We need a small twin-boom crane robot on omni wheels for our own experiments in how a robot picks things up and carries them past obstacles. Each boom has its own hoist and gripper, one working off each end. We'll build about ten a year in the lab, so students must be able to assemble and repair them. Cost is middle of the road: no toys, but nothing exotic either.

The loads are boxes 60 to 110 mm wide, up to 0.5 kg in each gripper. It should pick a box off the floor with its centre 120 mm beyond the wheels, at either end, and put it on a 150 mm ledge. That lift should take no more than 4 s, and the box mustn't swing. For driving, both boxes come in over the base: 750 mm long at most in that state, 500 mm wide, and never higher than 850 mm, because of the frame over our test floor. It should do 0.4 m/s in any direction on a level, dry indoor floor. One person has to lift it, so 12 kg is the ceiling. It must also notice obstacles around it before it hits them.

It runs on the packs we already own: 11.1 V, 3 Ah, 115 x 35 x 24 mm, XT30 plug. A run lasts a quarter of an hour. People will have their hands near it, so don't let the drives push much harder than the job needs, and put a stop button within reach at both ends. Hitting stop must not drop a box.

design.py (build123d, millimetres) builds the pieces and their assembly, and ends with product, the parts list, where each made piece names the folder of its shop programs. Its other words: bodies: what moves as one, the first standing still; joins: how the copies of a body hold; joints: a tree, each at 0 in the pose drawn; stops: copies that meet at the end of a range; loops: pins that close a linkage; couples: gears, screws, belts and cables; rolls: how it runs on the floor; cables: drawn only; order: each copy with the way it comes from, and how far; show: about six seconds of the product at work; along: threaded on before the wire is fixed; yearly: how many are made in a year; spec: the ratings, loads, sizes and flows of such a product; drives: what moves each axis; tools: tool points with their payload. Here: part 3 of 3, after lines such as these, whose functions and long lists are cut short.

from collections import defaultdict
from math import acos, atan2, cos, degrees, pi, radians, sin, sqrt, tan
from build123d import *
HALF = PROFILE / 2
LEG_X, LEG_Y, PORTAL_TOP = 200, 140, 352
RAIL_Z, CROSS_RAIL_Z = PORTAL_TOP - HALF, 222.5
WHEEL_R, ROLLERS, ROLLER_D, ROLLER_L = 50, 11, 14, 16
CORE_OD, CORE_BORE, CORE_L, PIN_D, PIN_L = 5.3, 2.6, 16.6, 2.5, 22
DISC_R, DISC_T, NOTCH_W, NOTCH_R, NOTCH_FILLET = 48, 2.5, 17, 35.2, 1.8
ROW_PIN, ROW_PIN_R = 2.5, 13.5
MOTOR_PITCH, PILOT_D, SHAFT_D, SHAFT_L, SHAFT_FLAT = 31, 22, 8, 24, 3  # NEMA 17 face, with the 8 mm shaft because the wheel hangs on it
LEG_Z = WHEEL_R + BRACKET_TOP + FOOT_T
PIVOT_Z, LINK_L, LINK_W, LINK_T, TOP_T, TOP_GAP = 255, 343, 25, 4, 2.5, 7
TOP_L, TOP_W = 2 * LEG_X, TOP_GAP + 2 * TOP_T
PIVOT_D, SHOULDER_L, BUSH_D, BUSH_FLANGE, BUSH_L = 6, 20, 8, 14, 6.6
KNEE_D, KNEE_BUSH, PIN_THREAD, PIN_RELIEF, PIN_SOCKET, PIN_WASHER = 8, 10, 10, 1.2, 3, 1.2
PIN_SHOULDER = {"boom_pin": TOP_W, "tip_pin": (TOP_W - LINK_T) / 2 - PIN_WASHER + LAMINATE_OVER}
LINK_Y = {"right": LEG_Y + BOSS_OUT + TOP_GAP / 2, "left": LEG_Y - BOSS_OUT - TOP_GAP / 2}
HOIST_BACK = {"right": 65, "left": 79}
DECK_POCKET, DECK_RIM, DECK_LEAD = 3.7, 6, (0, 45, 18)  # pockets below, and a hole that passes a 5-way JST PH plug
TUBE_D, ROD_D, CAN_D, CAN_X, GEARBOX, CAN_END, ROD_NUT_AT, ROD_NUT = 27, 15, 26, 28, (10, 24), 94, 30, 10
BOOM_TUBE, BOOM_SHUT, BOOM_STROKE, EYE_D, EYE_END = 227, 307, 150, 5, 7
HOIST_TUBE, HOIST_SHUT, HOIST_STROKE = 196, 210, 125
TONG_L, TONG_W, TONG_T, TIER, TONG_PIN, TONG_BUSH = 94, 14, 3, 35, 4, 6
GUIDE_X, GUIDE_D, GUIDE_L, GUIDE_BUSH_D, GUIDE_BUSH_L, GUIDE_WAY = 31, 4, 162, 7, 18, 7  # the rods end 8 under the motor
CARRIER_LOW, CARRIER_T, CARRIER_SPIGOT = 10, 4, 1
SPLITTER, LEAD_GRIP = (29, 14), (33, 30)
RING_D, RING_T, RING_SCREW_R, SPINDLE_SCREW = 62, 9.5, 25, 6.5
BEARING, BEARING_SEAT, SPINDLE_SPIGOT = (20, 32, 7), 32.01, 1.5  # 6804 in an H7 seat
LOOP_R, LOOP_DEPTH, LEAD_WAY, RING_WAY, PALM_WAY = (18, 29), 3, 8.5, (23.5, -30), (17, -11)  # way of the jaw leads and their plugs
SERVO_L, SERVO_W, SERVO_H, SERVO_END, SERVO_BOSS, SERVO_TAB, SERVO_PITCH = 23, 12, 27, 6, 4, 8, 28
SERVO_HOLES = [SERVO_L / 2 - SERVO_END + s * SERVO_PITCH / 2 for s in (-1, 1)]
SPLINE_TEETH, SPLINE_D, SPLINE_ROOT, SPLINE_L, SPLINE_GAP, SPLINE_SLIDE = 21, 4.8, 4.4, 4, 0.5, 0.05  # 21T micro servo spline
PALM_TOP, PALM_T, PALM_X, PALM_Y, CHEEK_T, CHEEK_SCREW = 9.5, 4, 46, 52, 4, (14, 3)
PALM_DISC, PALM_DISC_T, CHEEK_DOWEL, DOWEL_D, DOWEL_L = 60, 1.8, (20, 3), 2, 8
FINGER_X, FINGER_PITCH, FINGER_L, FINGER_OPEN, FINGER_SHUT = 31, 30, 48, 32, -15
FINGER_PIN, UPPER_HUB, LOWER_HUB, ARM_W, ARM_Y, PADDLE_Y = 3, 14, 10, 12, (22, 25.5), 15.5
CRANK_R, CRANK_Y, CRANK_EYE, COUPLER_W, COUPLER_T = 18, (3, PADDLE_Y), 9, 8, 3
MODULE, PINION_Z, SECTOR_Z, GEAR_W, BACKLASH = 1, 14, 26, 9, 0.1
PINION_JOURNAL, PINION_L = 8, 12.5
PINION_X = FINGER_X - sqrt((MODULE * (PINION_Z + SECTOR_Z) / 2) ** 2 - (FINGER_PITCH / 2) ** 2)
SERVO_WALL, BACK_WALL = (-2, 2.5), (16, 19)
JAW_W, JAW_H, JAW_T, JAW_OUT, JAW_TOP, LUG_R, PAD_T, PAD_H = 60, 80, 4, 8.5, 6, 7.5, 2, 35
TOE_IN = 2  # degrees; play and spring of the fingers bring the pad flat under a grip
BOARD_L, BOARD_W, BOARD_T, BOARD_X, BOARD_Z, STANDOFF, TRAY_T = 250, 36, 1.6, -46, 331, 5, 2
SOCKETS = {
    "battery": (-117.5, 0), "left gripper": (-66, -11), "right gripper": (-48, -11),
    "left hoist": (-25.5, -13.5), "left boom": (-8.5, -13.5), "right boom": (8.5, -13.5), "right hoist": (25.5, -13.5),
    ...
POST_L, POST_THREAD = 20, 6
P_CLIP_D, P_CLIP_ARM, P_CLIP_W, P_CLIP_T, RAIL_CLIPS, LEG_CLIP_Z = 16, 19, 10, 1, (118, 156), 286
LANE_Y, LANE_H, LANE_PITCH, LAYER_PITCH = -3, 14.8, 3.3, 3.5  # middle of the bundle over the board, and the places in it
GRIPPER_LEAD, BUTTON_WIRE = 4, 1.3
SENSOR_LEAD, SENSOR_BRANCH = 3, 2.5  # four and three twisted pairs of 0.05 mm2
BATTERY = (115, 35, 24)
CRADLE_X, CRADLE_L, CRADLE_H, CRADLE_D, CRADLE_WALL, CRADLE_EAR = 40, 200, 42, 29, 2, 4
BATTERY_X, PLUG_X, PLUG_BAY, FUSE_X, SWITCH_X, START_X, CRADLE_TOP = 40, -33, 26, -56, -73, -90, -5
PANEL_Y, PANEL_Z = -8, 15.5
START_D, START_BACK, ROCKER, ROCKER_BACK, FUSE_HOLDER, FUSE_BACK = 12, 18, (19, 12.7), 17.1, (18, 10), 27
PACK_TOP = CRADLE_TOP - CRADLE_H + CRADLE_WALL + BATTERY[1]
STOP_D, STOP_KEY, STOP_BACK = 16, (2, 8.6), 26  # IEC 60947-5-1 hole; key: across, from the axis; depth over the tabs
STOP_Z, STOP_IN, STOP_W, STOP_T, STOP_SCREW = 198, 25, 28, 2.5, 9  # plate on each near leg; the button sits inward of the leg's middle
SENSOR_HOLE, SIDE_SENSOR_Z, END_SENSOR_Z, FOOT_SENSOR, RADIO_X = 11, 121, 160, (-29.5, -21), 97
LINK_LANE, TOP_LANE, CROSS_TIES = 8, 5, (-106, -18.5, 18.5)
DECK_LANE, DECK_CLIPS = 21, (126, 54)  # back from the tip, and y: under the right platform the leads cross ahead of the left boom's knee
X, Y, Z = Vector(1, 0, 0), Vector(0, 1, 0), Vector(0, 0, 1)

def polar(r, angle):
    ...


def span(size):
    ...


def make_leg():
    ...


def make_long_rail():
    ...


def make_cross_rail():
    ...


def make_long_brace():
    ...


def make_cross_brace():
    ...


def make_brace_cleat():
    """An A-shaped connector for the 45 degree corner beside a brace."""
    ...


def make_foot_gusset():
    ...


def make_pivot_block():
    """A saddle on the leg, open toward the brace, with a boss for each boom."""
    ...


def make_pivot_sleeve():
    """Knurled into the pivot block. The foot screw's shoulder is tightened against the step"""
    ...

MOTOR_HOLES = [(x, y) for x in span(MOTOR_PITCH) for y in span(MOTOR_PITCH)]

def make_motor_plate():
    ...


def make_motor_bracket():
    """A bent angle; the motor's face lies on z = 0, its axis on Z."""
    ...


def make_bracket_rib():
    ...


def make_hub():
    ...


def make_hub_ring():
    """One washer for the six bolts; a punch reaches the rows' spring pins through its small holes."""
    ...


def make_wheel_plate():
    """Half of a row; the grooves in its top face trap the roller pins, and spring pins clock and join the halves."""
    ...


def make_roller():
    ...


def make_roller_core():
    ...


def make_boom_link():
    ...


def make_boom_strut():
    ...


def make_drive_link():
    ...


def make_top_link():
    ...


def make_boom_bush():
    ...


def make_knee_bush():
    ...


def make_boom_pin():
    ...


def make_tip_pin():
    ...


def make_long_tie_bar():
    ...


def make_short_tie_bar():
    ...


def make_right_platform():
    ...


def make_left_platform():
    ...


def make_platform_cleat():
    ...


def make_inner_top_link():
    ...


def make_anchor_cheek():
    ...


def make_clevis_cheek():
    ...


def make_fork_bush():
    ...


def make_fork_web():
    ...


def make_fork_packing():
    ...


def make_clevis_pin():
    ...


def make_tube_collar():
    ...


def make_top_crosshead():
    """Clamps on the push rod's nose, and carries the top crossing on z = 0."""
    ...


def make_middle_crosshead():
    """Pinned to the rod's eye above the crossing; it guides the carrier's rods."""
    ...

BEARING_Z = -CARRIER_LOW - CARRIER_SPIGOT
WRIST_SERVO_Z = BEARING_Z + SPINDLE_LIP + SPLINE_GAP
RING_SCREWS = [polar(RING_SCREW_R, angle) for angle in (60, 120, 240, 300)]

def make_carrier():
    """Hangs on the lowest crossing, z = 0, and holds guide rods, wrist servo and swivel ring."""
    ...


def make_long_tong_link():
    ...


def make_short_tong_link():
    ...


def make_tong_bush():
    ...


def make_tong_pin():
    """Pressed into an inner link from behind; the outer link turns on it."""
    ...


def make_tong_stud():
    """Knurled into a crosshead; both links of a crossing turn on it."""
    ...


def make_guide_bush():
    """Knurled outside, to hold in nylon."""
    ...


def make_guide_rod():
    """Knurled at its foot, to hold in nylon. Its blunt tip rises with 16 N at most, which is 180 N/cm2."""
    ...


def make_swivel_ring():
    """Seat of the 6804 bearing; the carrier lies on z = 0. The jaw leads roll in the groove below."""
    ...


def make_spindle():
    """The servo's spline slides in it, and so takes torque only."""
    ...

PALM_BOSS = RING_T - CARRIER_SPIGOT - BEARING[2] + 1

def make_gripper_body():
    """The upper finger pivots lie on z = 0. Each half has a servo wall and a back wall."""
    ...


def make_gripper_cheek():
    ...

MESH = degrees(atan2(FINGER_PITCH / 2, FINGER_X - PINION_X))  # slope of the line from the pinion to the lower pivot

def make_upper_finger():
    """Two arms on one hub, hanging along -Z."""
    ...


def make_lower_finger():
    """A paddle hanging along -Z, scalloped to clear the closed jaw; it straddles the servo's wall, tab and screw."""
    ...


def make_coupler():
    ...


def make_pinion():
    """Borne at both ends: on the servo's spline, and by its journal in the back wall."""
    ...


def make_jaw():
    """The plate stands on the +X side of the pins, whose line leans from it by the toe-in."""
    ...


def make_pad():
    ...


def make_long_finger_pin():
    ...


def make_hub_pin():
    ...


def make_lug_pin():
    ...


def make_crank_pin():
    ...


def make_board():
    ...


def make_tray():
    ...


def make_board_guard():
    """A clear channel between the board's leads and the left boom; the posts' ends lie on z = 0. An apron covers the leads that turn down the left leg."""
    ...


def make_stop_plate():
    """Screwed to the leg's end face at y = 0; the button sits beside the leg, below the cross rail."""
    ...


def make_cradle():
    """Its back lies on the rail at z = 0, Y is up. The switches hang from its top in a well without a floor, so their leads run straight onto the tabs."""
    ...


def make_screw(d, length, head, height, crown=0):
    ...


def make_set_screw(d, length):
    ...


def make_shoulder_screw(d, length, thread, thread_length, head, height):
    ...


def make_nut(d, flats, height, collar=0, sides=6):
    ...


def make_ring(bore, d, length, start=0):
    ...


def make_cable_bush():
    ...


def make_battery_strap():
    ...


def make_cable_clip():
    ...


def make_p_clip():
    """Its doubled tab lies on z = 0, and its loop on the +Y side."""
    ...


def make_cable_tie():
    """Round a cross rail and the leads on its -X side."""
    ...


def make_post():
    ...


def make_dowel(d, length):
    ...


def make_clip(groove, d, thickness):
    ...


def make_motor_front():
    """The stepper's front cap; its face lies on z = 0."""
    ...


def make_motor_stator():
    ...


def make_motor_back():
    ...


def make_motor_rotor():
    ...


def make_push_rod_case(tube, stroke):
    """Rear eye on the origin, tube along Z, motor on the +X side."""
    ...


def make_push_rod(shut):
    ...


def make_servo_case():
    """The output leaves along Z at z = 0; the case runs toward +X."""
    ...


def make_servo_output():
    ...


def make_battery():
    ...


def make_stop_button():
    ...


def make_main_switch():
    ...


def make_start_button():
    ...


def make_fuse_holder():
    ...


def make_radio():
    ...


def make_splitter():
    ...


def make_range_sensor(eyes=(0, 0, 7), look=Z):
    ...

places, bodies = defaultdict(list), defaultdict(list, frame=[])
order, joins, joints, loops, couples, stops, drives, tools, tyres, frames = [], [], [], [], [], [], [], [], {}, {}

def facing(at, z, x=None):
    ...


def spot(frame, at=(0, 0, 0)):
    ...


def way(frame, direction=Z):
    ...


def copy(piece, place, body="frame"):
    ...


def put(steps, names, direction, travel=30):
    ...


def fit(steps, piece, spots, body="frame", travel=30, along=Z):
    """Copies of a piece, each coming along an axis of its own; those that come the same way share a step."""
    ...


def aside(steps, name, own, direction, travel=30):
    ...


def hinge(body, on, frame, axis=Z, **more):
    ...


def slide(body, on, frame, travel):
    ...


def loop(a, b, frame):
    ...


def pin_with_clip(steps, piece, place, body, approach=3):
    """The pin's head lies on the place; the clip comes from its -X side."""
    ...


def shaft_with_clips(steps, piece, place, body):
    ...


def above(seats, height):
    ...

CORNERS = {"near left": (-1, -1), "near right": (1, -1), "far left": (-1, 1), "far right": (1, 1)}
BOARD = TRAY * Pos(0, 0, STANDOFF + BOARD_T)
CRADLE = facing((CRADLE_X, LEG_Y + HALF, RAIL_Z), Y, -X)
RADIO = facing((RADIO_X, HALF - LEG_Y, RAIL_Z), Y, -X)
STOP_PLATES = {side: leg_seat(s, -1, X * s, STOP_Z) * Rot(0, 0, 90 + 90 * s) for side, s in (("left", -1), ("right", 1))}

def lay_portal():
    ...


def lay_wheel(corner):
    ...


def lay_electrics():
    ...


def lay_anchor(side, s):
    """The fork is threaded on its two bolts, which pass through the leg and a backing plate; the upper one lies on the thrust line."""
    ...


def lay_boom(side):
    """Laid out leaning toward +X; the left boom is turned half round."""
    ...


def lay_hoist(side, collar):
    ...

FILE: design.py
def lay_gripper(side, bench, level):
    """The gripper is finished first and screwed to the spindle last: until then the ring's groove lies open, so each jaw lead's plug passes palm and liner in turn, and its loop is laid in."""
    carrier, wrist = f"{side} carrier", f"{side} wrist"
    slide(carrier, f"{side} hoist", level * facing((GUIDE_X, 0, TIER - 5), -Z), [0, HOIST_STROKE])
    seat = level * Pos(0, 0, BEARING_Z)
    swivel, race = [], seat * Pos(0, 0, -BEARING[2])
    fit(swivel, "Swivel ring", above([seat], CARRIER_SPIGOT), carrier)
    rings = [copy("Wrist bearing outer", race, carrier), copy("Wrist bearing inner", race, wrist)]
    put(swivel, rings, Z)
    joins.append([*fit(swivel, "Spindle", [seat * Rot(0, 0, 180)], wrist), rings[1], "press"])
    aside(bench, f"{side} swivel", swivel, -Z)
    fit(bench, "Cap screw M3x10", [level * Pos(at + Z * (CARRIER_T - CARRIER_LOW)) for at in RING_SCREWS], carrier)
    unit = lay_servo(bench, level * facing(Z * WRIST_SERVO_Z, -Z, Y), carrier, wrist)  # the spindle centres it before it is screwed down
    hinge(wrist, carrier, seat * Pos(0, 0, -BEARING[2] / 2), range=[-90, 90])
    drives.append({"joint": wrist, "by": unit, "rated": 0.25, "peak": 0.45, "speed": 300})
    palm = frames[wrist] = race * Pos(0, 0, -PALM_BOSS - PALM_TOP)

    steps = []
    housing = fit(steps, "Gripper body", [palm], wrist)
    halves = {"a": palm, "b": palm * Rot(0, 0, 180)}
    swing = Rot(0, -FINGER_OPEN, 0)
    for key, half in halves.items():
        upper, lower, pinion, jaw, coupler = (f"{side} {name} {key}" for name in ("upper finger", "finger", "pinion", "jaw", "coupler"))
        pivots = [half * Pos(FINGER_X, 0, z) for z in (0, -FINGER_PITCH)]
        shaft = half * facing((PINION_X, SERVO_WALL[0] + SERVO_TAB, -FINGER_PITCH / 2), Y, -Z)
        gear = copy("Pinion", shaft * facing(Z * SPLINE_GAP, Z, -Y), pinion)
        steps.append({"put": [gear], "path": [way(half, Y * (GEAR_W - PINION_L)), [0, 0, -40]]})
        unit = lay_servo(steps, shaft, wrist, pinion)
        joins.append([unit[1], gear, "press"])  # a light fit; the serration carries the torque
        fit(steps, "Screw M2x12", above([shaft], SPLINE_GAP + PINION_L), pinion)
        finger = copy("Lower finger", pivots[1] * swing, lower)
        put(steps, [finger], way(half * Rot(0, MESH, 0), X))
        shaft_with_clips(steps, "Hub pin", pivots[1] * facing(Y * (BACK_WALL[1] - PADDLE_Y) / 2, Y, -X), wrist)
        cranks = [pivot * swing * Pos(CRANK_R, 0, 0) * swing.inverse() for pivot in pivots]
        heads, own = [crank * facing(Y * CRANK_Y[0], -Y, -X) for crank in cranks], []
        fit(own, "Upper finger", [pivots[0] * swing], upper)
        put(own, [copy("Coupler", cranks[1] * facing(Y * (sum(CRANK_Y) - COUPLER_T) / 2, Y, Z), coupler)], way(half, X))
        pin_with_clip(own, "Crank pin", heads[0], upper)
        aside(steps, upper, own, way(half, X))
        pin_with_clip(steps, "Crank pin", heads[1], lower)
        hang, own = pivots[0] * swing * Pos(0, 0, -FINGER_L) * swing.inverse(), []
        toed = hang * Pos(0, 0, -FINGER_PITCH) * Rot(0, TOE_IN, 0) * Pos(0, 0, FINGER_PITCH)
        plate = fit(own, "Jaw", [toed], jaw)
        joins.append([*fit(own, "Pad", [toed * facing((JAW_OUT, 0, JAW_TOP - JAW_H + PAD_H / 2), -X, Z)], jaw), *plate, "glue"])
        aside(steps, jaw, own, way(half, X))
        shaft_with_clips(steps, "Long finger pin", hang * facing(-Z * FINGER_PITCH, -Y, X), jaw)
        for s in (-1, 1):
            pin_with_clip(steps, "Lug pin", hang * facing(Y * s * JAW_W / 2, Y * s, X), jaw)
        hinge(lower, wrist, pivots[1] * Pos(0, 10, 0), Y, range=[0, FINGER_OPEN - FINGER_SHUT])
        hinge(pinion, wrist, shaft)
        hinge(upper, wrist, pivots[0], Y)
        hinge(jaw, lower, hang * Pos(0, 0, -FINGER_PITCH), Y)
        loop(jaw, upper, hang * facing(Y * sum(ARM_Y) / 2, Y))
        hinge(coupler, lower, cranks[1] * Pos(0, sum(CRANK_Y) / 2, 0), Y)
        loop(coupler, upper, cranks[0] * facing(Y * sum(CRANK_Y) / 2, Y))
        couples.append({"follows": pinion, "drive": lower, "ratio": -SECTOR_Z / PINION_Z, "between": [gear, finger]})
        # The servo grips at its own torque limit of 0.24 N m, 8.4 N at the pad and 1.4 W of heat, and reports where the jaw has stopped
        drives.append({"joint": lower, "by": unit, "rated": 0.42, "peak": 0.75, "speed": 160})
    for s in (-1, 1):
        cheek = palm * facing(Y * s * PALM_Y / 2, Y * s, X * -s)
        dowels = fit(steps, "Cheek dowel", [cheek * Pos(x, CHEEK_DOWEL[1], CHEEK_T - DOWEL_L) for x in span(2 * CHEEK_DOWEL[0])], wrist)
        joins.extend([dowel, *housing, "press"] for dowel in dowels)
        fit(steps, "Gripper cheek", [cheek], wrist)
        fit(steps, "Tapping screw 2.9", [cheek * Pos(x, CHEEK_SCREW[1], CHEEK_T) for x in span(2 * CHEEK_SCREW[0])], wrist)
    for s in (-1, 1):
        shaft_with_clips(steps, "Long finger pin", palm * facing(X * s * FINGER_X, -Y, X * -s), wrist)
    aside(bench, f"{side} gripper", steps, -Z)
    fit(bench, "Screw M3x12", [palm * facing((0, y, PALM_TOP - PALM_T), -Z) for y in span(2 * SPINDLE_SCREW)], wrist, 60)
    tools.append({"on": housing[0], "at": [palm.position.X, 0, hang.position.Z + JAW_TOP - JAW_H + PAD_H / 2], "payload_kg": 0.5})


def lay_servo(steps, place, body, moving):
    unit = [copy("Servo", place, body), copy("Servo output", place * Rot(0, 0, -90), moving)]
    put(steps, unit, way(place, -Z), 20)
    fit(steps, "Tapping screw 2.2", [place * facing((x, 0, -SERVO_TAB - 2), -Z) for x in SERVO_HOLES], body, 25)
    return unit


lay_portal()
for corner in CORNERS:
    lay_wheel(corner)
lay_electrics()
for boom_side, hand in (("left", 1), ("right", -1)):
    lay_anchor(boom_side, hand)
    lay_hoist(boom_side, lay_boom(boom_side))


# ---------------------------------------------------------------- harness

cables = []


def on(body, frame, *points):
    return [(body, Vector(spot(frame, point))) for point in points]


def fixed(*points):
    return on("frame", Location(), *points)


def cable(route, d=3, finish="light grey plastic"):
    """A lead along a route of corners, each rounded to three diameters where the legs are long enough."""
    through = [(*route[0], route[1][1] - route[0][1])]
    for (_, a), (body, b), (_, c) in zip(route, route[1:], route[2:]):
        back = min(3.3 * d * tan(radians((b - a).get_angle(c - b)) / 2) + 1, 0.48 * (b - a).length * (1 + (a is route[0][1])), 0.48 * (c - b).length * (1 + (c is route[-1][1])))
        through += [(body, b - (b - a).normalized() * back, b - a), (body, b + (c - b).normalized() * back, c - b)]
    through.append((*route[-1], route[-1][1] - route[-2][1]))
    cables.append({"d": d, "finish": finish, "through": [[body, [round(v, 2) for v in at], [round(v, 3) for v in heading.normalized()]] for body, at, heading in through]})


# Lane and layer of each lead in the bundle. The thick leads leave lying sockets, the others upright JST PH and PHD plugs that stand 8 to 9 high.
BUNDLE = {"gripper": (-1.5, 0), "stop": (-0.5, 0), "far": (0.5, 0), "near": (1.5, 0), "boom": (-1.5, 1), "hoist": (-0.5, 1), "sensors": (0.5, 1), "start": (1.5, 1), "battery": (0, -1)}


def trunk(socket, sx, pole=0):
    """From a socket along the board under its guard, through the P-clips on rail and leg, and down to the cross rail."""
    lane, layer = next(BUNDLE[word] for word in socket.split() if word in BUNDLE)
    up, out = (lane - pole / 2) * LANE_PITCH, layer * LAYER_PITCH
    x, y, z = spot(BOARD, SOCKETS[socket])
    high, level = y + LANE_H + out, BOARD_Z + LANE_Y + up
    down, back, hung = sx * (LEG_X - P_CLIP_ARM + up), HALF - LEG_Y + P_CLIP_T + P_CLIP_D / 2 + out, RAIL_Z - P_CLIP_ARM + up
    if socket == "battery":
        route = [(x + run, y + 2.6, z - 2.5 * pole) for run in (0, 20)]
    else:
        x += 2 * pole
        route = [(x, y + 3, z), (x + sx * 10, y + 3, z), (x + sx * 22, high, level)] if "gripper" in socket else [(x, y + 2, z), (x, high, z), (x + sx * 24, high, level)]
        route += [(BOARD_X + BOARD_L / 2 + 6, high, level)] * (sx > 0)
    route += [(RAIL_CLIPS[0] - P_CLIP_W, back, hung), (down, back, hung)] if sx > 0 else [(down, high, level + 3), (down, back, LEG_CLIP_Z + P_CLIP_W)]
    return fixed(*route, (down, back, CROSS_RAIL_Z + out))


def across(route, y):
    return route + fixed((route[-1][1].X, y, route[-1][1].Z))


def under_brace(route, y):
    """Along the cross rail, and out below the toe of the far brace."""
    x, _, z = route[-1][1]
    return route + fixed((x, 84, z), (x, 120, z - 30), (x, y, z - 30))


for corner, (sx, sy) in CORNERS.items():
    start = trunk(corner, sx) if sy < 0 else across(trunk(corner, sx), 105)
    beside = (sx * (LEG_X - 10), sy * (LEG_Y - 12))
    round_plate = [(23.5, 36, -49), (23.5, 0, -49), (23.5, 0, -33)] if sx == sy else [(-49, 36, -29), (-49, 0, -29), (-26, 0, -29)]
    cable(start + fixed((*beside, 195), (*beside, LEG_Z + 4)) + on("frame", frames[f"{corner} wheel"], *round_plate))

# Each sensor harness branches at its plugs: a sensor takes supply, bus and its own enable core, and the other enable cores run past it.
for sx in (-1, 1):
    outside, under = sx * (LEG_X + HALF + 4), CROSS_RAIL_Z - 24
    start = across(trunk("left sensors" if sx < 0 else "right sensors", sx), -3 * sx)
    along = lambda *points: fixed(*[(outside, sx * y, z) for y, z in points])
    inner, outer, low, high = LEG_Y - 7, LEG_Y + 7, END_SENSOR_Z - 3, END_SENSOR_Z + 3
    cable(start + fixed((start[-1][1].X, -3 * sx, under)) + along((-3, under), (-62, under), (-104, low), (-inner, low)), SENSOR_LEAD)
    cable(along((-inner, high), (-112, high), (-53, CROSS_RAIL_Z), (53, CROSS_RAIL_Z), (112, high), (inner, high)), SENSOR_BRANCH)
    round_leg = [(outside + 6 * sx, inner - 10), (outside + 6 * sx, outer + 4.5), (sx * (LEG_X + 7), outer + 4.5)]
    cable(along((inner, low), (inner - 10, low)) + fixed(*[(x, sx * y, SIDE_SENSOR_Z) for x, y in round_leg]), SENSOR_BRANCH)
    (across_plate, u), wheel = FOOT_SENSOR, frames["near right wheel" if sx > 0 else "far left wheel"]
    cable(along((-inner, END_SENSOR_Z), (10 - inner, END_SENSOR_Z)) + on("frame", wheel, (-17, 41, u), (-50, 41, u), (-50, 24.5, u), (-across_plate - 7, 24.5, u)), SENSOR_BRANCH)

cable(trunk("right boom", -1)[:-2] + fixed((-176, -119, 298), (-152, -126, 294)) + on("right boom drive", frames["right boom drive"], (CAN_X + 26, -6, 17), (CAN_X + 13.8, 0, 17)))
cable(across(trunk("left boom", 1), 118) + fixed((160, 118, 232)) + on("left boom drive", frames["left boom drive"], (CAN_X + 34, 0, 17), (CAN_X + 13.8, 0, 17)))


def tab(x, back, pole=0, drop=26):
    """Straight up onto a tab of a part that hangs in the cradle's top."""
    return on("frame", CRADLE, *[(x, PANEL_Y - back - below, PANEL_Z + 3.5 * pole) for below in (drop, 0)])


def pack_lead(pole):
    """Up through the plug's bay, and into the end of the pack."""
    z = CRADLE_D / 2 - 2.5 * pole
    return on("frame", CRADLE, (PLUG_X, PANEL_Y - FUSE_BACK - 26, z), (PLUG_X, PACK_TOP - 6, z), (BATTERY_X - BATTERY[0] / 2, PACK_TOP - 6, z))


for pole, end, colour in ((1, tab(SWITCH_X, ROCKER_BACK, -1, 48), "light grey plastic"), (-1, pack_lead(-1), "black plastic")):
    cable(under_brace(trunk("battery", 1, pole), end[0][1].Y) + end, 2.5, colour)
    button = tab(START_X, START_BACK, pole, 56)
    cable(under_brace(trunk("start", 1, pole / 2), button[0][1].Y) + button, BUTTON_WIRE, colour)
cable(pack_lead(1)[::-1] + tab(FUSE_X, FUSE_BACK, -1), 2.5)
cable(tab(FUSE_X, FUSE_BACK, 1)[::-1] + tab(SWITCH_X, ROCKER_BACK, 1, 36), 2.5)
for side, sx in (("left", -1), ("right", 1)):
    for pole in (1, -1):
        cable(trunk(f"{side} stop", sx, pole / 2) + on("frame", STOP_PLATES[side], *[(3.5 * pole, STOP_IN, STOP_T - STOP_BACK - back) for back in (16, 0)]), BUTTON_WIRE)
radio, over_relay = SOCKETS["radio"], LANE_H + LAYER_PITCH
cable(on("frame", BOARD, (*radio, 2), (*radio, over_relay), (-70, 7, over_relay), (-BOARD_L / 2, 7, over_relay)) + on("frame", RADIO, (0, -3, STANDOFF + BOARD_T + over_relay), (0, -3, 5)), 2)

for side, e in (("right", 1), ("left", -1)):
    top, link, hoist, carrier, wrist = f"{side} platform", f"{side} {'far' if e > 0 else 'near'} diagonal", frames[f"{side} hoist"], f"{side} carrier", f"{side} wrist"
    half = LINK_Y[side]
    for lead, d, k in (("hoist", 3, 1), ("gripper", GRIPPER_LEAD, -1)):
        lane, top_lane, lift = k * LINK_LANE, k * TOP_LANE, d / 2 + 0.1
        route = (under_brace if e > 0 else across)(trunk(f"{side} {lead}", -e), e * half + 24)
        route += on(link, frames[link], (-6, e * 24, lane), *[(x, e * (LINK_T / 2 + lift), lane) for x in (34, LINK_L - 60)], (LINK_L - 22, e * 22, lane))
        route += on(top, frames[top], (22 - TOP_L, half + e * 22, top_lane), *[(x, half + e * (TOP_W / 2 + lift), top_lane) for x in (60 - TOP_L, -130 if e > 0 else -190)])
        if e > 0:
            # Forward to the tie bar, and from clip to clip under the rib between the pockets
            x, rib, (outer, inner) = -DECK_LANE - top_lane, LINK_W / 2 - lift, DECK_CLIPS
            bay, ahead = rib + DECK_POCKET, x + HOIST_BACK[side]
            route += on(top, frames[top], (-104, half + 11, top_lane - 25), (-88, half - 24, top_lane - 25), (x - 30, half - 24 - top_lane, bay), (x, half - 24 - top_lane, bay))
            route += on(top, frames[top], (x, outer - 9, bay), (x, outer - 23, rib), (x, inner + 23, rib), (x, inner + 9, bay))
        if lead == "hoist":
            x, y, _ = DECK_LEAD
            cable(route + on(top, hoist, *([(ahead, 32, bay), (ahead, 32, -8)] if e > 0 else [(50, -70, 4), (50, y, -8)]), (x, y, -8), (x, y, 40), (14, 26, 70), (14, 26, 119), (14, 13.8, 119)), d)
            continue
        route += on(top, hoist, *([(ahead, 32, bay), (ahead, 32, -18), (36, 56, -30)] if e > 0 else [(46, -70, -4), (46, 56, -6)]), (10, 56, -30))
        clipped, over = TONG_T + lift, TONG_T + 11  # in a clip, and over a knuckle or a crossing
        for tong, points in (
            ("upper tong 2", [(30, 0, clipped), (62, 0, clipped), (TONG_L + 8, 12, over)]),
            ("middle tong 1", [(-TONG_L - 8, 12, over + 4), (-58, 0, clipped), (-38, 0, clipped), (-16, 0, over), (16, 0, over), (38, 0, clipped), (58, 0, clipped), (TONG_L + 8, -12, over + 4)]),
            ("lower tong 2", [(TONG_L + 8, 12, over), (62, 0, clipped), (32, 0, clipped)]),
        ):
            route += on(f"{side} far {tong}", frames[f"{side} far {tong}"], *points)
        x, z = LEAD_GRIP[0], CARRIER_T - CARRIER_LOW + 3
        cable(route + on(carrier, frames[carrier], (4, 54, 0), (4, 80, z), (x, 80, z), (x, SPLITTER[1] + 6.5, z)), d, "black plastic")
    cable(on(carrier, frames[carrier], (22, SPLITTER[1], 2), (22, SPLITTER[1], 14), (6, SPLITTER[1], 14)), 2, "black plastic")

    # Each jaw lead is a ribbon on edge, in a rolling loop between swivel ring and palm that gives 90 degrees each way
    (inside, outside), (r, start), level = (LOOP_R[0] + 1, LOOP_R[1] - 1), RING_WAY, 1 - CARRIER_LOW - RING_T
    for s, turn, feed in ((1, 0, [(29, SPLITTER[1], 2), (29, SPLITTER[1], 12), (19, 2, 12)]), (-1, 180, [(36, SPLITTER[1], 2), (36, SPLITTER[1], 9), (20, 24, 9), (-14, 24, 9)])):
        entry, outlet = polar(r, start + turn), Vector(PALM_WAY) * s
        rolling = [(outside, 22), (outside, 44), (outside, 62), (outside, 76), (inside, 82), (inside, 60), (inside, 40)]
        route = on(carrier, frames[carrier], *feed, entry + Z * feed[-1][2], entry + Z * level, *[polar(radius, start + turn + angle) + Z * level for radius, angle in rolling])
        height = PALM_TOP + 2
        cable(route + on(wrist, frames[wrist], polar(inside, start + turn + 20) + Z * height, outlet + Z * height, outlet + Z * (SERVO_END - FINGER_PITCH / 2)), 1.2, "black plastic")


def copies(piece, shape):
    return [place * shape for place in places[piece]]


if __name__ == "__main__":
    assembly = Compound(children=[
        *copies("Leg", make_leg()),  # Leg
        *copies("Long rail", make_long_rail()),  # Long rail
        *copies("Cross rail", make_cross_rail()),  # Cross rail
        *copies("Long brace", make_long_brace()),  # Long brace
        *copies("Cross brace", make_cross_brace()),  # Cross brace
        *copies("Brace cleat", make_brace_cleat()),  # Brace cleat
        *copies("Foot gusset", make_foot_gusset()),  # Foot gusset
        *copies("Pivot block", make_pivot_block()),  # Pivot block
        *copies("Pivot sleeve", make_pivot_sleeve()),  # Pivot sleeve
        *copies("Motor plate", make_motor_plate()),  # Motor plate
        *copies("Motor bracket", make_motor_bracket()),  # Motor bracket
        *copies("Bracket rib", make_bracket_rib()),  # Bracket rib
        *copies("Hub", make_hub()),  # Hub
        *copies("Hub ring", make_hub_ring()),  # Hub ring
        *copies("Wheel plate", make_wheel_plate()),  # Wheel plate
        *copies("Roller", make_roller()),  # Roller
        *copies("Roller core", make_roller_core()),  # Roller core
        *copies("Boom link", make_boom_link()),  # Boom link
        *copies("Boom strut", make_boom_strut()),  # Boom strut
        *copies("Drive link", make_drive_link()),  # Drive link
        *copies("Top link", make_top_link()),  # Top link
        *copies("Inner top link", make_inner_top_link()),  # Inner top link
        *copies("Boom bush", make_boom_bush()),  # Boom bush
        *copies("Knee bush", make_knee_bush()),  # Knee bush
        *copies("Boom pin", make_boom_pin()),  # Boom pin
        *copies("Tip pin", make_tip_pin()),  # Tip pin
        *copies("Long tie bar", make_long_tie_bar()),  # Long tie bar
        *copies("Short tie bar", make_short_tie_bar()),  # Short tie bar
        *copies("Right platform", make_right_platform()),  # Right platform
        *copies("Left platform", make_left_platform()),  # Left platform
        *copies("Platform cleat", make_platform_cleat()),  # Platform cleat
        *copies("Anchor cheek", make_anchor_cheek()),  # Anchor cheek
        *copies("Clevis cheek", make_clevis_cheek()),  # Clevis cheek
        *copies("Fork bush", make_fork_bush()),  # Fork bush
        *copies("Fork web", make_fork_web()),  # Fork web
        *copies("Fork packing", make_fork_packing()),  # Fork packing
        *copies("Clevis pin", make_clevis_pin()),  # Clevis pin
        *copies("Tube collar", make_tube_collar()),  # Tube collar
        *copies("Top crosshead", make_top_crosshead()),  # Top crosshead
        *copies("Middle crosshead", make_middle_crosshead()),  # Middle crosshead
        *copies("Carrier", make_carrier()),  # Carrier
        *copies("Long tong link", make_long_tong_link()),  # Long tong link
        *copies("Short tong link", make_short_tong_link()),  # Short tong link
        *copies("Tong bush", make_tong_bush()),  # Tong bush
        *copies("Tong pin", make_tong_pin()),  # Tong pin
        *copies("Tong stud", make_tong_stud()),  # Tong stud
        *copies("Guide bush", make_guide_bush()),  # Guide bush
        *copies("Guide rod", make_guide_rod()),  # Guide rod
        *copies("Swivel ring", make_swivel_ring()),  # Swivel ring
        *copies("Spindle", make_spindle()),  # Spindle
        *copies("Gripper body", make_gripper_body()),  # Gripper body
        *copies("Gripper cheek", make_gripper_cheek()),  # Gripper cheek
        *copies("Upper finger", make_upper_finger()),  # Upper finger
        *copies("Lower finger", make_lower_finger()),  # Lower finger
        *copies("Coupler", make_coupler()),  # Coupler
        *copies("Pinion", make_pinion()),  # Pinion
        *copies("Jaw", make_jaw()),  # Jaw
        *copies("Pad", make_pad()),  # Pad
        *copies("Long finger pin", make_long_finger_pin()),  # Long finger pin
        *copies("Hub pin", make_hub_pin()),  # Hub pin
        *copies("Lug pin", make_lug_pin()),  # Lug pin
        *copies("Crank pin", make_crank_pin()),  # Crank pin
        *copies("Board", make_board()),  # Board
        *copies("Tray", make_tray()),  # Tray
        *copies("Board guard", make_board_guard()),  # Board guard
        *copies("Cradle", make_cradle()),  # Cradle
        *copies("Stop plate", make_stop_plate()),  # Stop plate
        *copies("Screw M3x6", make_screw(3, 6, 5.7, 1.65, 3)),  # Screw M3x6
        *copies("Screw M3x8", make_screw(3, 8, 5.7, 1.65, 3)),  # Screw M3x8
        *copies("Screw M3x12", make_screw(3, 12, 5.7, 1.65, 3)),  # Screw M3x12
        *copies("Flanged screw M3x20", make_screw(3, 20, 6.9, 1.65, 3)),  # Flanged screw M3x20
        *copies("Flanged screw M3x25", make_screw(3, 25, 6.9, 1.65, 3)),  # Flanged screw M3x25
        *copies("Black screw M3x8", make_screw(3, 8, 5.7, 1.65, 3)),  # Black screw M3x8
        *copies("Black screw M3x40", make_screw(3, 40, 5.5, 3)),  # Black screw M3x40
        *copies("Cap screw M3x10", make_screw(3, 10, 5.5, 3)),  # Cap screw M3x10
        *copies("Cap screw M3x16", make_screw(3, 16, 5.5, 3)),  # Cap screw M3x16
        *copies("Cap screw M3x50", make_screw(3, 50, 5.5, 3)),  # Cap screw M3x50
        *copies("Cap screw M4x30", make_screw(4, 30, 7, 4)),  # Cap screw M4x30
        *copies("Screw M4x30", make_screw(4, 30, 7.6, 2.2, 4)),  # Screw M4x30
        *copies("Screw M2x12", make_screw(2, 12, 4, 1.6, 2.4)),  # Screw M2x12
        *copies("Tapping screw 2.2", make_screw(2.2, 6.5, 4.2, 1.8, 2.8)),  # Tapping screw 2.2
        *copies("Tapping screw 2.9", make_screw(2.9, 13, 5.5, 2.4, 3.6)),  # Tapping screw 2.9
        *copies("Set screw", make_set_screw(4, 6)),  # Set screw
        *copies("Foot screw", make_shoulder_screw(PIVOT_D, SHOULDER_L, 5, 9.5, 10, 4.5)),  # Foot screw
        *copies("Slot nut", make_nut(3, 5.5, 1.8, sides=4)),  # Slot nut
        *copies("Lock nut M3", make_nut(3, 5.5, 2.4, 4)),  # Lock nut M3
        *copies("Lock nut M4", make_nut(4, 7, 3.2, 5)),  # Lock nut M4
        *copies("Lock nut M5", make_nut(5, 8, 4.7, 6.2)),  # Lock nut M5
        *copies("Standoff", make_ring(3, 4.2, STANDOFF)),  # Standoff
        *copies("Post", make_post()),  # Post
        *copies("Pin washer", make_ring(5.3, 15, PIN_WASHER)),  # Pin washer
        *copies("Roller pin", make_dowel(PIN_D, PIN_L)),  # Roller pin
        *copies("Spring pin", make_ring(ROW_PIN - 1, ROW_PIN, 2 * DISC_T)),  # Spring pin
        *copies("Cheek dowel", make_dowel(DOWEL_D, DOWEL_L)),  # Cheek dowel
        *copies("Clip 2.3", make_clip(2.3, 6, 0.6)),  # Clip 2.3
        *copies("Clip 3.2", make_clip(3.2, 7, 0.6)),  # Clip 3.2
        *copies("Wrist bearing outer", make_ring(24.2, BEARING[1], BEARING[2])),  # Wrist bearing outer
        *copies("Wrist bearing inner", make_ring(BEARING[0], 23.8, BEARING[2])),  # Wrist bearing inner
        *copies("Motor front", make_motor_front()),  # Motor front
        *copies("Motor stator", make_motor_stator()),  # Motor stator
        *copies("Motor back", make_motor_back()),  # Motor back
        *copies("Motor rotor", make_motor_rotor()),  # Motor rotor
        *copies("Motor bearing", make_ring(SHAFT_D + 0.02, 16, 5)),  # Motor bearing
        *copies("Boom actuator", make_push_rod_case(BOOM_TUBE, BOOM_STROKE)),  # Boom actuator
        *copies("Boom actuator rod", make_push_rod(BOOM_SHUT)),  # Boom actuator rod
        *copies("Hoist actuator", make_push_rod_case(HOIST_TUBE, HOIST_STROKE)),  # Hoist actuator
        *copies("Hoist actuator rod", make_push_rod(HOIST_SHUT)),  # Hoist actuator rod
        *copies("Servo", make_servo_case()),  # Servo
        *copies("Servo output", make_servo_output()),  # Servo output
        *copies("Battery", make_battery()),  # Battery
        *copies("Battery strap", make_battery_strap()),  # Battery strap
        *copies("Stop button", make_stop_button()),  # Stop button
        *copies("Stop button nut", make_nut(STOP_D, 19, 3)),  # Stop button nut
        *copies("Main switch", make_main_switch()),  # Main switch
        *copies("Start button", make_start_button()),  # Start button
        *copies("Fuse holder", make_fuse_holder()),  # Fuse holder
        *copies("Radio", make_radio()),  # Radio
        *copies("Cable bush", make_cable_bush()),  # Cable bush
        *copies("Cable clip", make_cable_clip()),  # Cable clip
        *copies("Bundle clip", make_p_clip()),  # Bundle clip
        *copies("Cable tie", make_cable_tie()),  # Cable tie
        *copies("Splitter", make_splitter()),  # Splitter
        *copies("Range sensor", make_range_sensor()),  # Range sensor
        *copies("Foot sensor", make_range_sensor((0, 7, 4.5), Y)),  # Foot sensor
    ])

ALLOY, HARD_ALLOY, PROFILE_ALLOY, SHEET = "aluminium 6061-T6", "aluminium 7075-T6", "aluminium 6063-T6", "aluminium 5052-H32"
BRASS, STAINLESS, TOUGH_STEEL = "brass C360", "stainless steel 303", "alloy steel 42CrMo4"
LAMINATE = "phenolic laminate"
BRIGHT, BLACK, CARBON, AMBER = "aluminium", "#2e3036 anodised aluminium", "#2e3036 plastic", "#a8925a plastic"
STEPPER = "stepper motor NEMA 17, 42 x 72, 1.8 deg, 1.7 A a phase from a 12 V chopper, 0.65 N m, 8 mm shaft with a flat"
BOOM_DRIVE = "linear actuator 12 V 2 A, 300 N, 15 mm/s, stroke 150, self-locking, with end switches and potentiometer"
HOIST_DRIVE = "linear actuator 12 V 1.5 A, 100 N, 30 mm/s, stroke 125, self-locking, with end switches and potentiometer"
SERVO = "serial bus micro servo 23 x 12, 6 V 0.8 A, 0.45 N m, steel gears, splined output, with torque limit and position, load and temperature feedback"
RANGER = "time-of-flight range sensor, 8 x 8 zones over 60 x 60 deg, 3.5 m, 5 V 20 mA mean, I2C with settable address and enable input (LPn), 3.3 V logic"


def made(folder, material, finish, **more):
    return {"folder": folder, "material": material, "finish": finish, **more}


def unit(name, finish, material, grams, **more):
    return {"bought": name, "finish": finish, "material": material, "grams": grams, **more}


def thread(male, d, pitch, start, length):
    return {"male": male, "d": d, "pitch": pitch, "from": list(start), "to": list(Vector(start) + Z * length)}


product = {
    "name": "Twin-boom crane robot on omni wheels",
    "yearly": 10,
    "pieces": {
        "Leg": made("leg", PROFILE_ALLOY, BRIGHT),
        "Long rail": made("long_rail", PROFILE_ALLOY, BRIGHT),

        "Cross rail": made("cross_rail", PROFILE_ALLOY, BRIGHT),
        "Long brace": made("long_brace", PROFILE_ALLOY, BRIGHT),
        "Cross brace": made("cross_brace", PROFILE_ALLOY, BRIGHT),
        "Brace cleat": made("brace_cleat", ALLOY, BRIGHT),
        "Foot gusset": made("foot_gusset", PROFILE_ALLOY, BRIGHT),
        "Pivot block": made("pivot_block", "PA12", "#55565a plastic"),
        "Pivot sleeve": made("pivot_sleeve", HARD_ALLOY, BRIGHT),
        "Motor plate": made("motor_plate", ALLOY, "#38393c anodised aluminium"),
        "Motor bracket": made("motor_bracket", SHEET, BRIGHT),
        "Bracket rib": made("bracket_rib", SHEET, BRIGHT),
        "Hub": made("hub", ALLOY, BRIGHT),
        "Hub ring": made("hub_ring", SHEET, BRIGHT),
        "Wheel plate": made("wheel_plate", ALLOY, BRIGHT),
        "Roller": made("roller", "rubber NR", "black rubber"),
        "Roller core": made("roller_core", "PA6", "white plastic"),
        "Boom link": made("boom_link", LAMINATE, CARBON),
        "Boom strut": made("boom_strut", ALLOY, BLACK),
        "Drive link": made("drive_link", ALLOY, BLACK),
        "Top link": made("top_link", LAMINATE, CARBON),
        "Inner top link": made("inner_top_link", LAMINATE, CARBON),
        "Boom bush": made("boom_bush", BRASS, "brass"),
        "Knee bush": made("knee_bush", BRASS, "brass"),
        "Boom pin": made("boom_pin", STAINLESS, "stainless steel", threads=[thread(True, 5, 0.8, (0, 0, -TOP_W), -PIN_THREAD)]),
        "Tip pin": made("tip_pin", STAINLESS, "stainless steel", threads=[thread(True, 5, 0.8, (0, 0, -PIN_SHOULDER["tip_pin"]), -PIN_THREAD)]),
        "Long tie bar": made("long_tie_bar", ALLOY, BRIGHT),
        "Short tie bar": made("short_tie_bar", ALLOY, BRIGHT),
        "Right platform": made("right_platform", ALLOY, BRIGHT),
        "Left platform": made("left_platform", ALLOY, BRIGHT),
        "Platform cleat": made("platform_cleat", ALLOY, BRIGHT),
        "Anchor cheek": made("anchor_cheek", SHEET, BRIGHT),
        "Clevis cheek": made("clevis_cheek", SHEET, BRIGHT),
        "Fork bush": made("fork_bush", BRASS, "brass"),
        "Fork web": made("fork_web", ALLOY, BRIGHT),
        "Fork packing": made("fork_packing", SHEET, BRIGHT),
        "Clevis pin": made("clevis_pin", STAINLESS, "stainless steel"),
        "Tube collar": made("tube_collar", ALLOY, BRIGHT),
        "Top crosshead": made("top_crosshead", "PA12", AMBER),
        "Middle crosshead": made("middle_crosshead", "PA12", AMBER),
        "Carrier": made("carrier", "PA12", AMBER),
        "Long tong link": made("long_tong_link", LAMINATE, CARBON),
        "Short tong link": made("short_tong_link", LAMINATE, CARBON),
        "Tong bush": made("tong_bush", BRASS, "brass"),
        "Tong pin": made("tong_pin", STAINLESS, "stainless steel"),
        "Tong stud": made("tong_stud", STAINLESS, "stainless steel"),
        "Guide bush": made("guide_bush", BRASS, "brass"),
        "Guide rod": made("guide_rod", TOUGH_STEEL, "steel"),
        "Swivel ring": made("swivel_ring", ALLOY, BRIGHT),
        "Spindle": made("spindle", ALLOY, BRIGHT),
        "Gripper body": made("gripper_body", "PA12", AMBER),
        "Gripper cheek": made("gripper_cheek", "acrylic", AMBER),
        "Upper finger": made("upper_finger", "PA12", CARBON),
        "Lower finger": made("lower_finger", "PA12", CARBON),
        "Coupler": made("coupler", LAMINATE, CARBON),
        "Pinion": made("pinion", BRASS, "brass"),
        "Jaw": made("jaw", "PETG", "#e8963c plastic"),
        "Pad": made("pad", "rubber NR", "#4a4c52 rubber"),
        "Long finger pin": made("long_finger_pin", STAINLESS, "stainless steel"),
        "Hub pin": made("hub_pin", STAINLESS, "stainless steel"),
        "Lug pin": made("lug_pin", STAINLESS, "stainless steel"),
        "Crank pin": made("crank_pin", STAINLESS, "stainless steel"),
        "Board": made("board", "FR4", "green"),
        "Tray": made("tray", SHEET, BRIGHT),
        "Board guard": made("board_guard", "PC", "clear"),
        "Cradle": made("cradle", "PA12", "#d8d8d8 plastic"),
        "Stop plate": made("stop_plate", SHEET, "#f0c020 paint"),
        "Screw M3x6": {"bought": "ISO7380 M3x6", "finish": "zinc steel"},
        "Screw M3x8": {"bought": "ISO7380 M3x8", "finish": "zinc steel"},
        "Screw M3x12": {"bought": "ISO7380 M3x12", "finish": "zinc steel"},
        "Flanged screw M3x20": unit("flanged button screw ISO 7380-2 M3 x 20", "zinc steel", "steel", 1.2, threads=[thread(True, 3, 0.5, (0, 0, 0), -20)]),
        "Flanged screw M3x25": unit("flanged button screw ISO 7380-2 M3 x 25", "zinc steel", "steel", 1.4, threads=[thread(True, 3, 0.5, (0, 0, 0), -25)]),
        "Black screw M3x8": {"bought": "ISO7380 M3x8", "finish": "blackened steel"},
        "Black screw M3x40": {"bought": "ISO4762 M3x40", "finish": "blackened steel"},
        "Cap screw M3x10": {"bought": "ISO4762 M3x10", "finish": "zinc steel"},
        "Cap screw M3x16": {"bought": "ISO4762 M3x16", "finish": "zinc steel"},
        "Cap screw M3x50": {"bought": "ISO4762 M3x50", "finish": "zinc steel"},
        "Cap screw M4x30": {"bought": "ISO4762 M4x30", "finish": "zinc steel"},
        "Screw M4x30": {"bought": "ISO7380 M4x30", "finish": "zinc steel"},
        "Screw M2x12": {"bought": "ISO7045 M2x12"},
        "Tapping screw 2.2": {"bought": "TAPPING 2.2x6.5"},
        "Tapping screw 2.9": {"bought": "TAPPING 2.9x13"},
        "Set screw": {"bought": "ISO4026 M4x6"},
        "Foot screw": unit("shoulder screw ISO 7379 6 x 20, M5", "blackened steel", "steel", 8, threads=[thread(True, 5, 0.8, (0, 0, -SHOULDER_L), -9.5)]),
        "Slot nut": unit("square nut DIN 562 M3", "zinc steel", "steel", 0.35, threads=[thread(False, 3, 0.5, (0, 0, 0), 1.8)]),
        "Lock nut M3": {"bought": "ISO10511 M3"},
        "Lock nut M4": {"bought": "ISO10511 M4"},
        "Lock nut M5": {"bought": "ISO7040 M5"},
        "Standoff": {"bought": f"STANDOFF M3x{STANDOFF}"},
        "Post": unit("hexagon spacer M3 x 20, male and female", "aluminium", "aluminium", 1.4, threads=[thread(True, 3, 0.5, (0, 0, 0), -POST_THREAD), thread(False, 3, 0.5, (0, 0, POST_L), -POST_THREAD - 1)]),
        "Pin washer": unit("large washer ISO 7093 M5", "zinc steel", "steel", 1.4),
        "Roller pin": {"bought": "ISO2338 2.5x22"},
        "Spring pin": unit("spring pin ISO 8752 2.5 x 5", "blackened steel", "steel", 0.12),
        "Cheek dowel": {"bought": "ISO2338 2x8"},
        "Clip 2.3": {"bought": "DIN6799 2.3"},
        "Clip 3.2": {"bought": "DIN6799 3.2"},
        "Wrist bearing outer": {"bought": "BEARING 6804"},
        "Wrist bearing inner": {"bought": "BEARING 6804"},
        "Motor front": unit(STEPPER, BRIGHT, "aluminium", 40, threads=[thread(False, 3, 0.5, (x, y, 0), -4.5) for x, y in MOTOR_HOLES]),
        "Motor stator": unit(STEPPER, "#4c4d52 paint", "steel", 300),
        "Motor back": unit(STEPPER, BRIGHT, "aluminium", 40),
        "Motor rotor": unit(STEPPER, "steel", "steel", 110),
        "Motor bearing": unit(STEPPER, "steel", "steel", 5),
        "Boom actuator": unit(BOOM_DRIVE, BRIGHT, "aluminium", 370),
        "Boom actuator rod": unit(BOOM_DRIVE, BRIGHT, "aluminium", 70),
        "Hoist actuator": unit(HOIST_DRIVE, BRIGHT, "aluminium", 270),
        "Hoist actuator rod": unit(HOIST_DRIVE, BRIGHT, "aluminium", 50),
        "Servo": unit(SERVO, "#2c2733 plastic", "plastic", 18),
        "Servo output": unit(SERVO, "steel", "steel", 2, threads=[thread(False, 2, 0.4, (0, 0, SPLINE_L), -5)]),
        "Battery": unit("lithium battery pack 3S 11.1 V 3 Ah 20 A, with protection board, thermistor and XT30 plug", "#b9bcc2 plastic", "plastic", 215),
        "Battery strap": unit("hook-and-loop strap 20 x 200", "black plastic", "fabric", 3, flexible=True),
        "Stop button": unit("latching emergency stop button 16 mm, 1 NC, 24 V 1 A", "red plastic", "plastic", 14, threads=[thread(True, STOP_D, 1, (0, 0, 0), -10)]),
        "Stop button nut": unit("panel nut M16 x 1", "black plastic", "plastic", 1, threads=[thread(False, STOP_D, 1, (0, 0, 0), 3)]),
        "Main switch": {"bought": "SWITCH rocker"},
        "Start button": unit("snap-in push button 12 mm, 1 NO, 24 V 1 A", "green plastic", "plastic", 3),
        "Fuse holder": unit("snap-in panel fuse holder with mini blade fuse 32 V 15 A", "black plastic", "plastic", 6),
        "Radio": unit("serial radio module 2.4 GHz, 3.3 V 40 mA, cased, with keyed plug", "#d8d8d8 plastic", "plastic", 3),
        "Cable bush": unit("split rubber cable grommet, push-in, for an 18 mm hole", "black rubber", "rubber", 1),
        "Cable clip": unit("self-adhesive cable clip 6 x 4", "black plastic", "plastic", 0.3),
        "Bundle clip": unit("nylon P-clip for a 16 mm bundle, M3", "black plastic", "plastic", 1),
        "Cable tie": unit("nylon cable tie 2.5 x 140", "white plastic", "plastic", 0.3, flexible=True),
        "Splitter": unit("three-way servo splitter with keyed plugs and two supply inputs, 6 V 3 A", "black plastic", "plastic", 3),
        "Range sensor": unit(RANGER, "black plastic", "plastic", 3),
        "Foot sensor": unit("side-looking " + RANGER, "black plastic", "plastic", 3),
    },
    "bodies": dict(bodies),
    "joins": joins,
    # Ranges are those of each axis alone: the controller keeps the booms apart, and the jaws off floor and portal.
    "joints": joints,
    "loops": loops,
    "couples": couples,
    "stops": stops,  # each push rod halts on its end switches just before these
    "drives": drives,
    "tools": tools,
    "rolls": {
        "along": [1, 0, 0],
        "wheels": [[f"{corner} wheel", *tyres[f"{corner} wheel"]] for corner in ("near left", "far right")]
        + [[f"{corner} outer roller 1", tyres[f"{corner} wheel"][ROLLERS]] for corner in ("near right", "far left")],
    },
    # Supply rails
    #   11.1 V, 8 A at work and 11 A with everything stalled: battery, 15 A fuse beside it, main switch (16 A at 12 V), two wires of 1.5 mm2 to J1.
    #   The controller measures it, and sets the loads down at 10.2 V, before the pack's protection opens.
    #   11.1 V drive rail, 7.9 A at most: 10 A fuse F3 and 16 A relay K1, for wheels, booms and hoists. A fault there leaves the jaws powered.
    #   6 V, 5 A: buck converter U1, ahead of the relay. Each pair of jaws has a 2 A fuse (F4, F5); each wrist a 1 A fuse (F6, F7) behind the switch Q2.
    #   5 V, 0.5 A: regulator U2, for the range sensors. 3.3 V, 0.25 A: U5, for controller, potentiometers, gyro, port expander and radio.
    # Stop and start, behind the 0.5 A fuse F2: twin leads from J2 and J17 to the stop buttons, which lie in series, and from J18 to the start button
    #   Either stop button opens K1's coil lead. The controller sees it and brakes the wheels in 0.3 s; a capacitor holds K1 for about 0.5 s.
    #   K1 then drops and shorts the drive rail through a resistor, and Q2 cuts the wrists. Only the jaws stay on, and keep their grip.
    #   K1 stays off, as it does at power-on, until the start button is pressed.
    # Loads and inputs; there are no brakes, encoders or fans
    #   4 wheel steppers, 2 A crest: DRV8825 modules A1 to A4 with heat sinks; wheel leads from J13 to J16 down the legs.
    #   2 boom push rods, 0.85 A, and 2 hoist push rods, 0.8 A: DRV8871 bridges U6 to U9; their potentiometers go to analogue inputs, their
    #   end switches lie in the motor circuit; five-core leads from J9 to J12, those of the hoists up a diagonal and along a top link.
    #   2 wrist and 4 jaw servos, 0.8 A stalled and 0.43 A gripping: one serial bus; gripper leads of 4 x 0.34 mm2 from J3 and J4 down the tongs
    #   to the splitters. The longer one loses 0.28 V with both jaws gripping and the wrist stalled.
    #   8 range sensors, 20 mA: I2C bus, and an enable line each from the port expander U10; two eight-core harnesses from J7 and J8.
    #   At every power-up the controller holds all eight off, then wakes them one by one and moves them from address 0x29 to 0x30 ... 0x37.
    #   1 radio, 40 mA, by which the operator gives the jobs: serial lead from J6. J5 is plugged only for programming.
    "cables": cables,
    "order": order,
    "show": [
        {"move": {"roll": 200}, "seconds": 1},
        {"move": {"right hoist": 90, "left hoist": 90}, "seconds": 1.2},
        {"move": {f"{side} finger {key}": 35 for side in ("left", "right") for key in "ab"}, "seconds": 0.6},
        {"move": {"right hoist": 0, "left hoist": 0}, "seconds": 1.2},
        # Driving: the right boom at 90 degrees, the left one at 80
        {"move": {"right boom rod": -107.5, "left boom rod": -79.5, "right wrist": 90, "left wrist": -90, "roll": 0}, "seconds": 2},
    ],
    "spec": {"grams": 9200, "volts": 11.1},
}
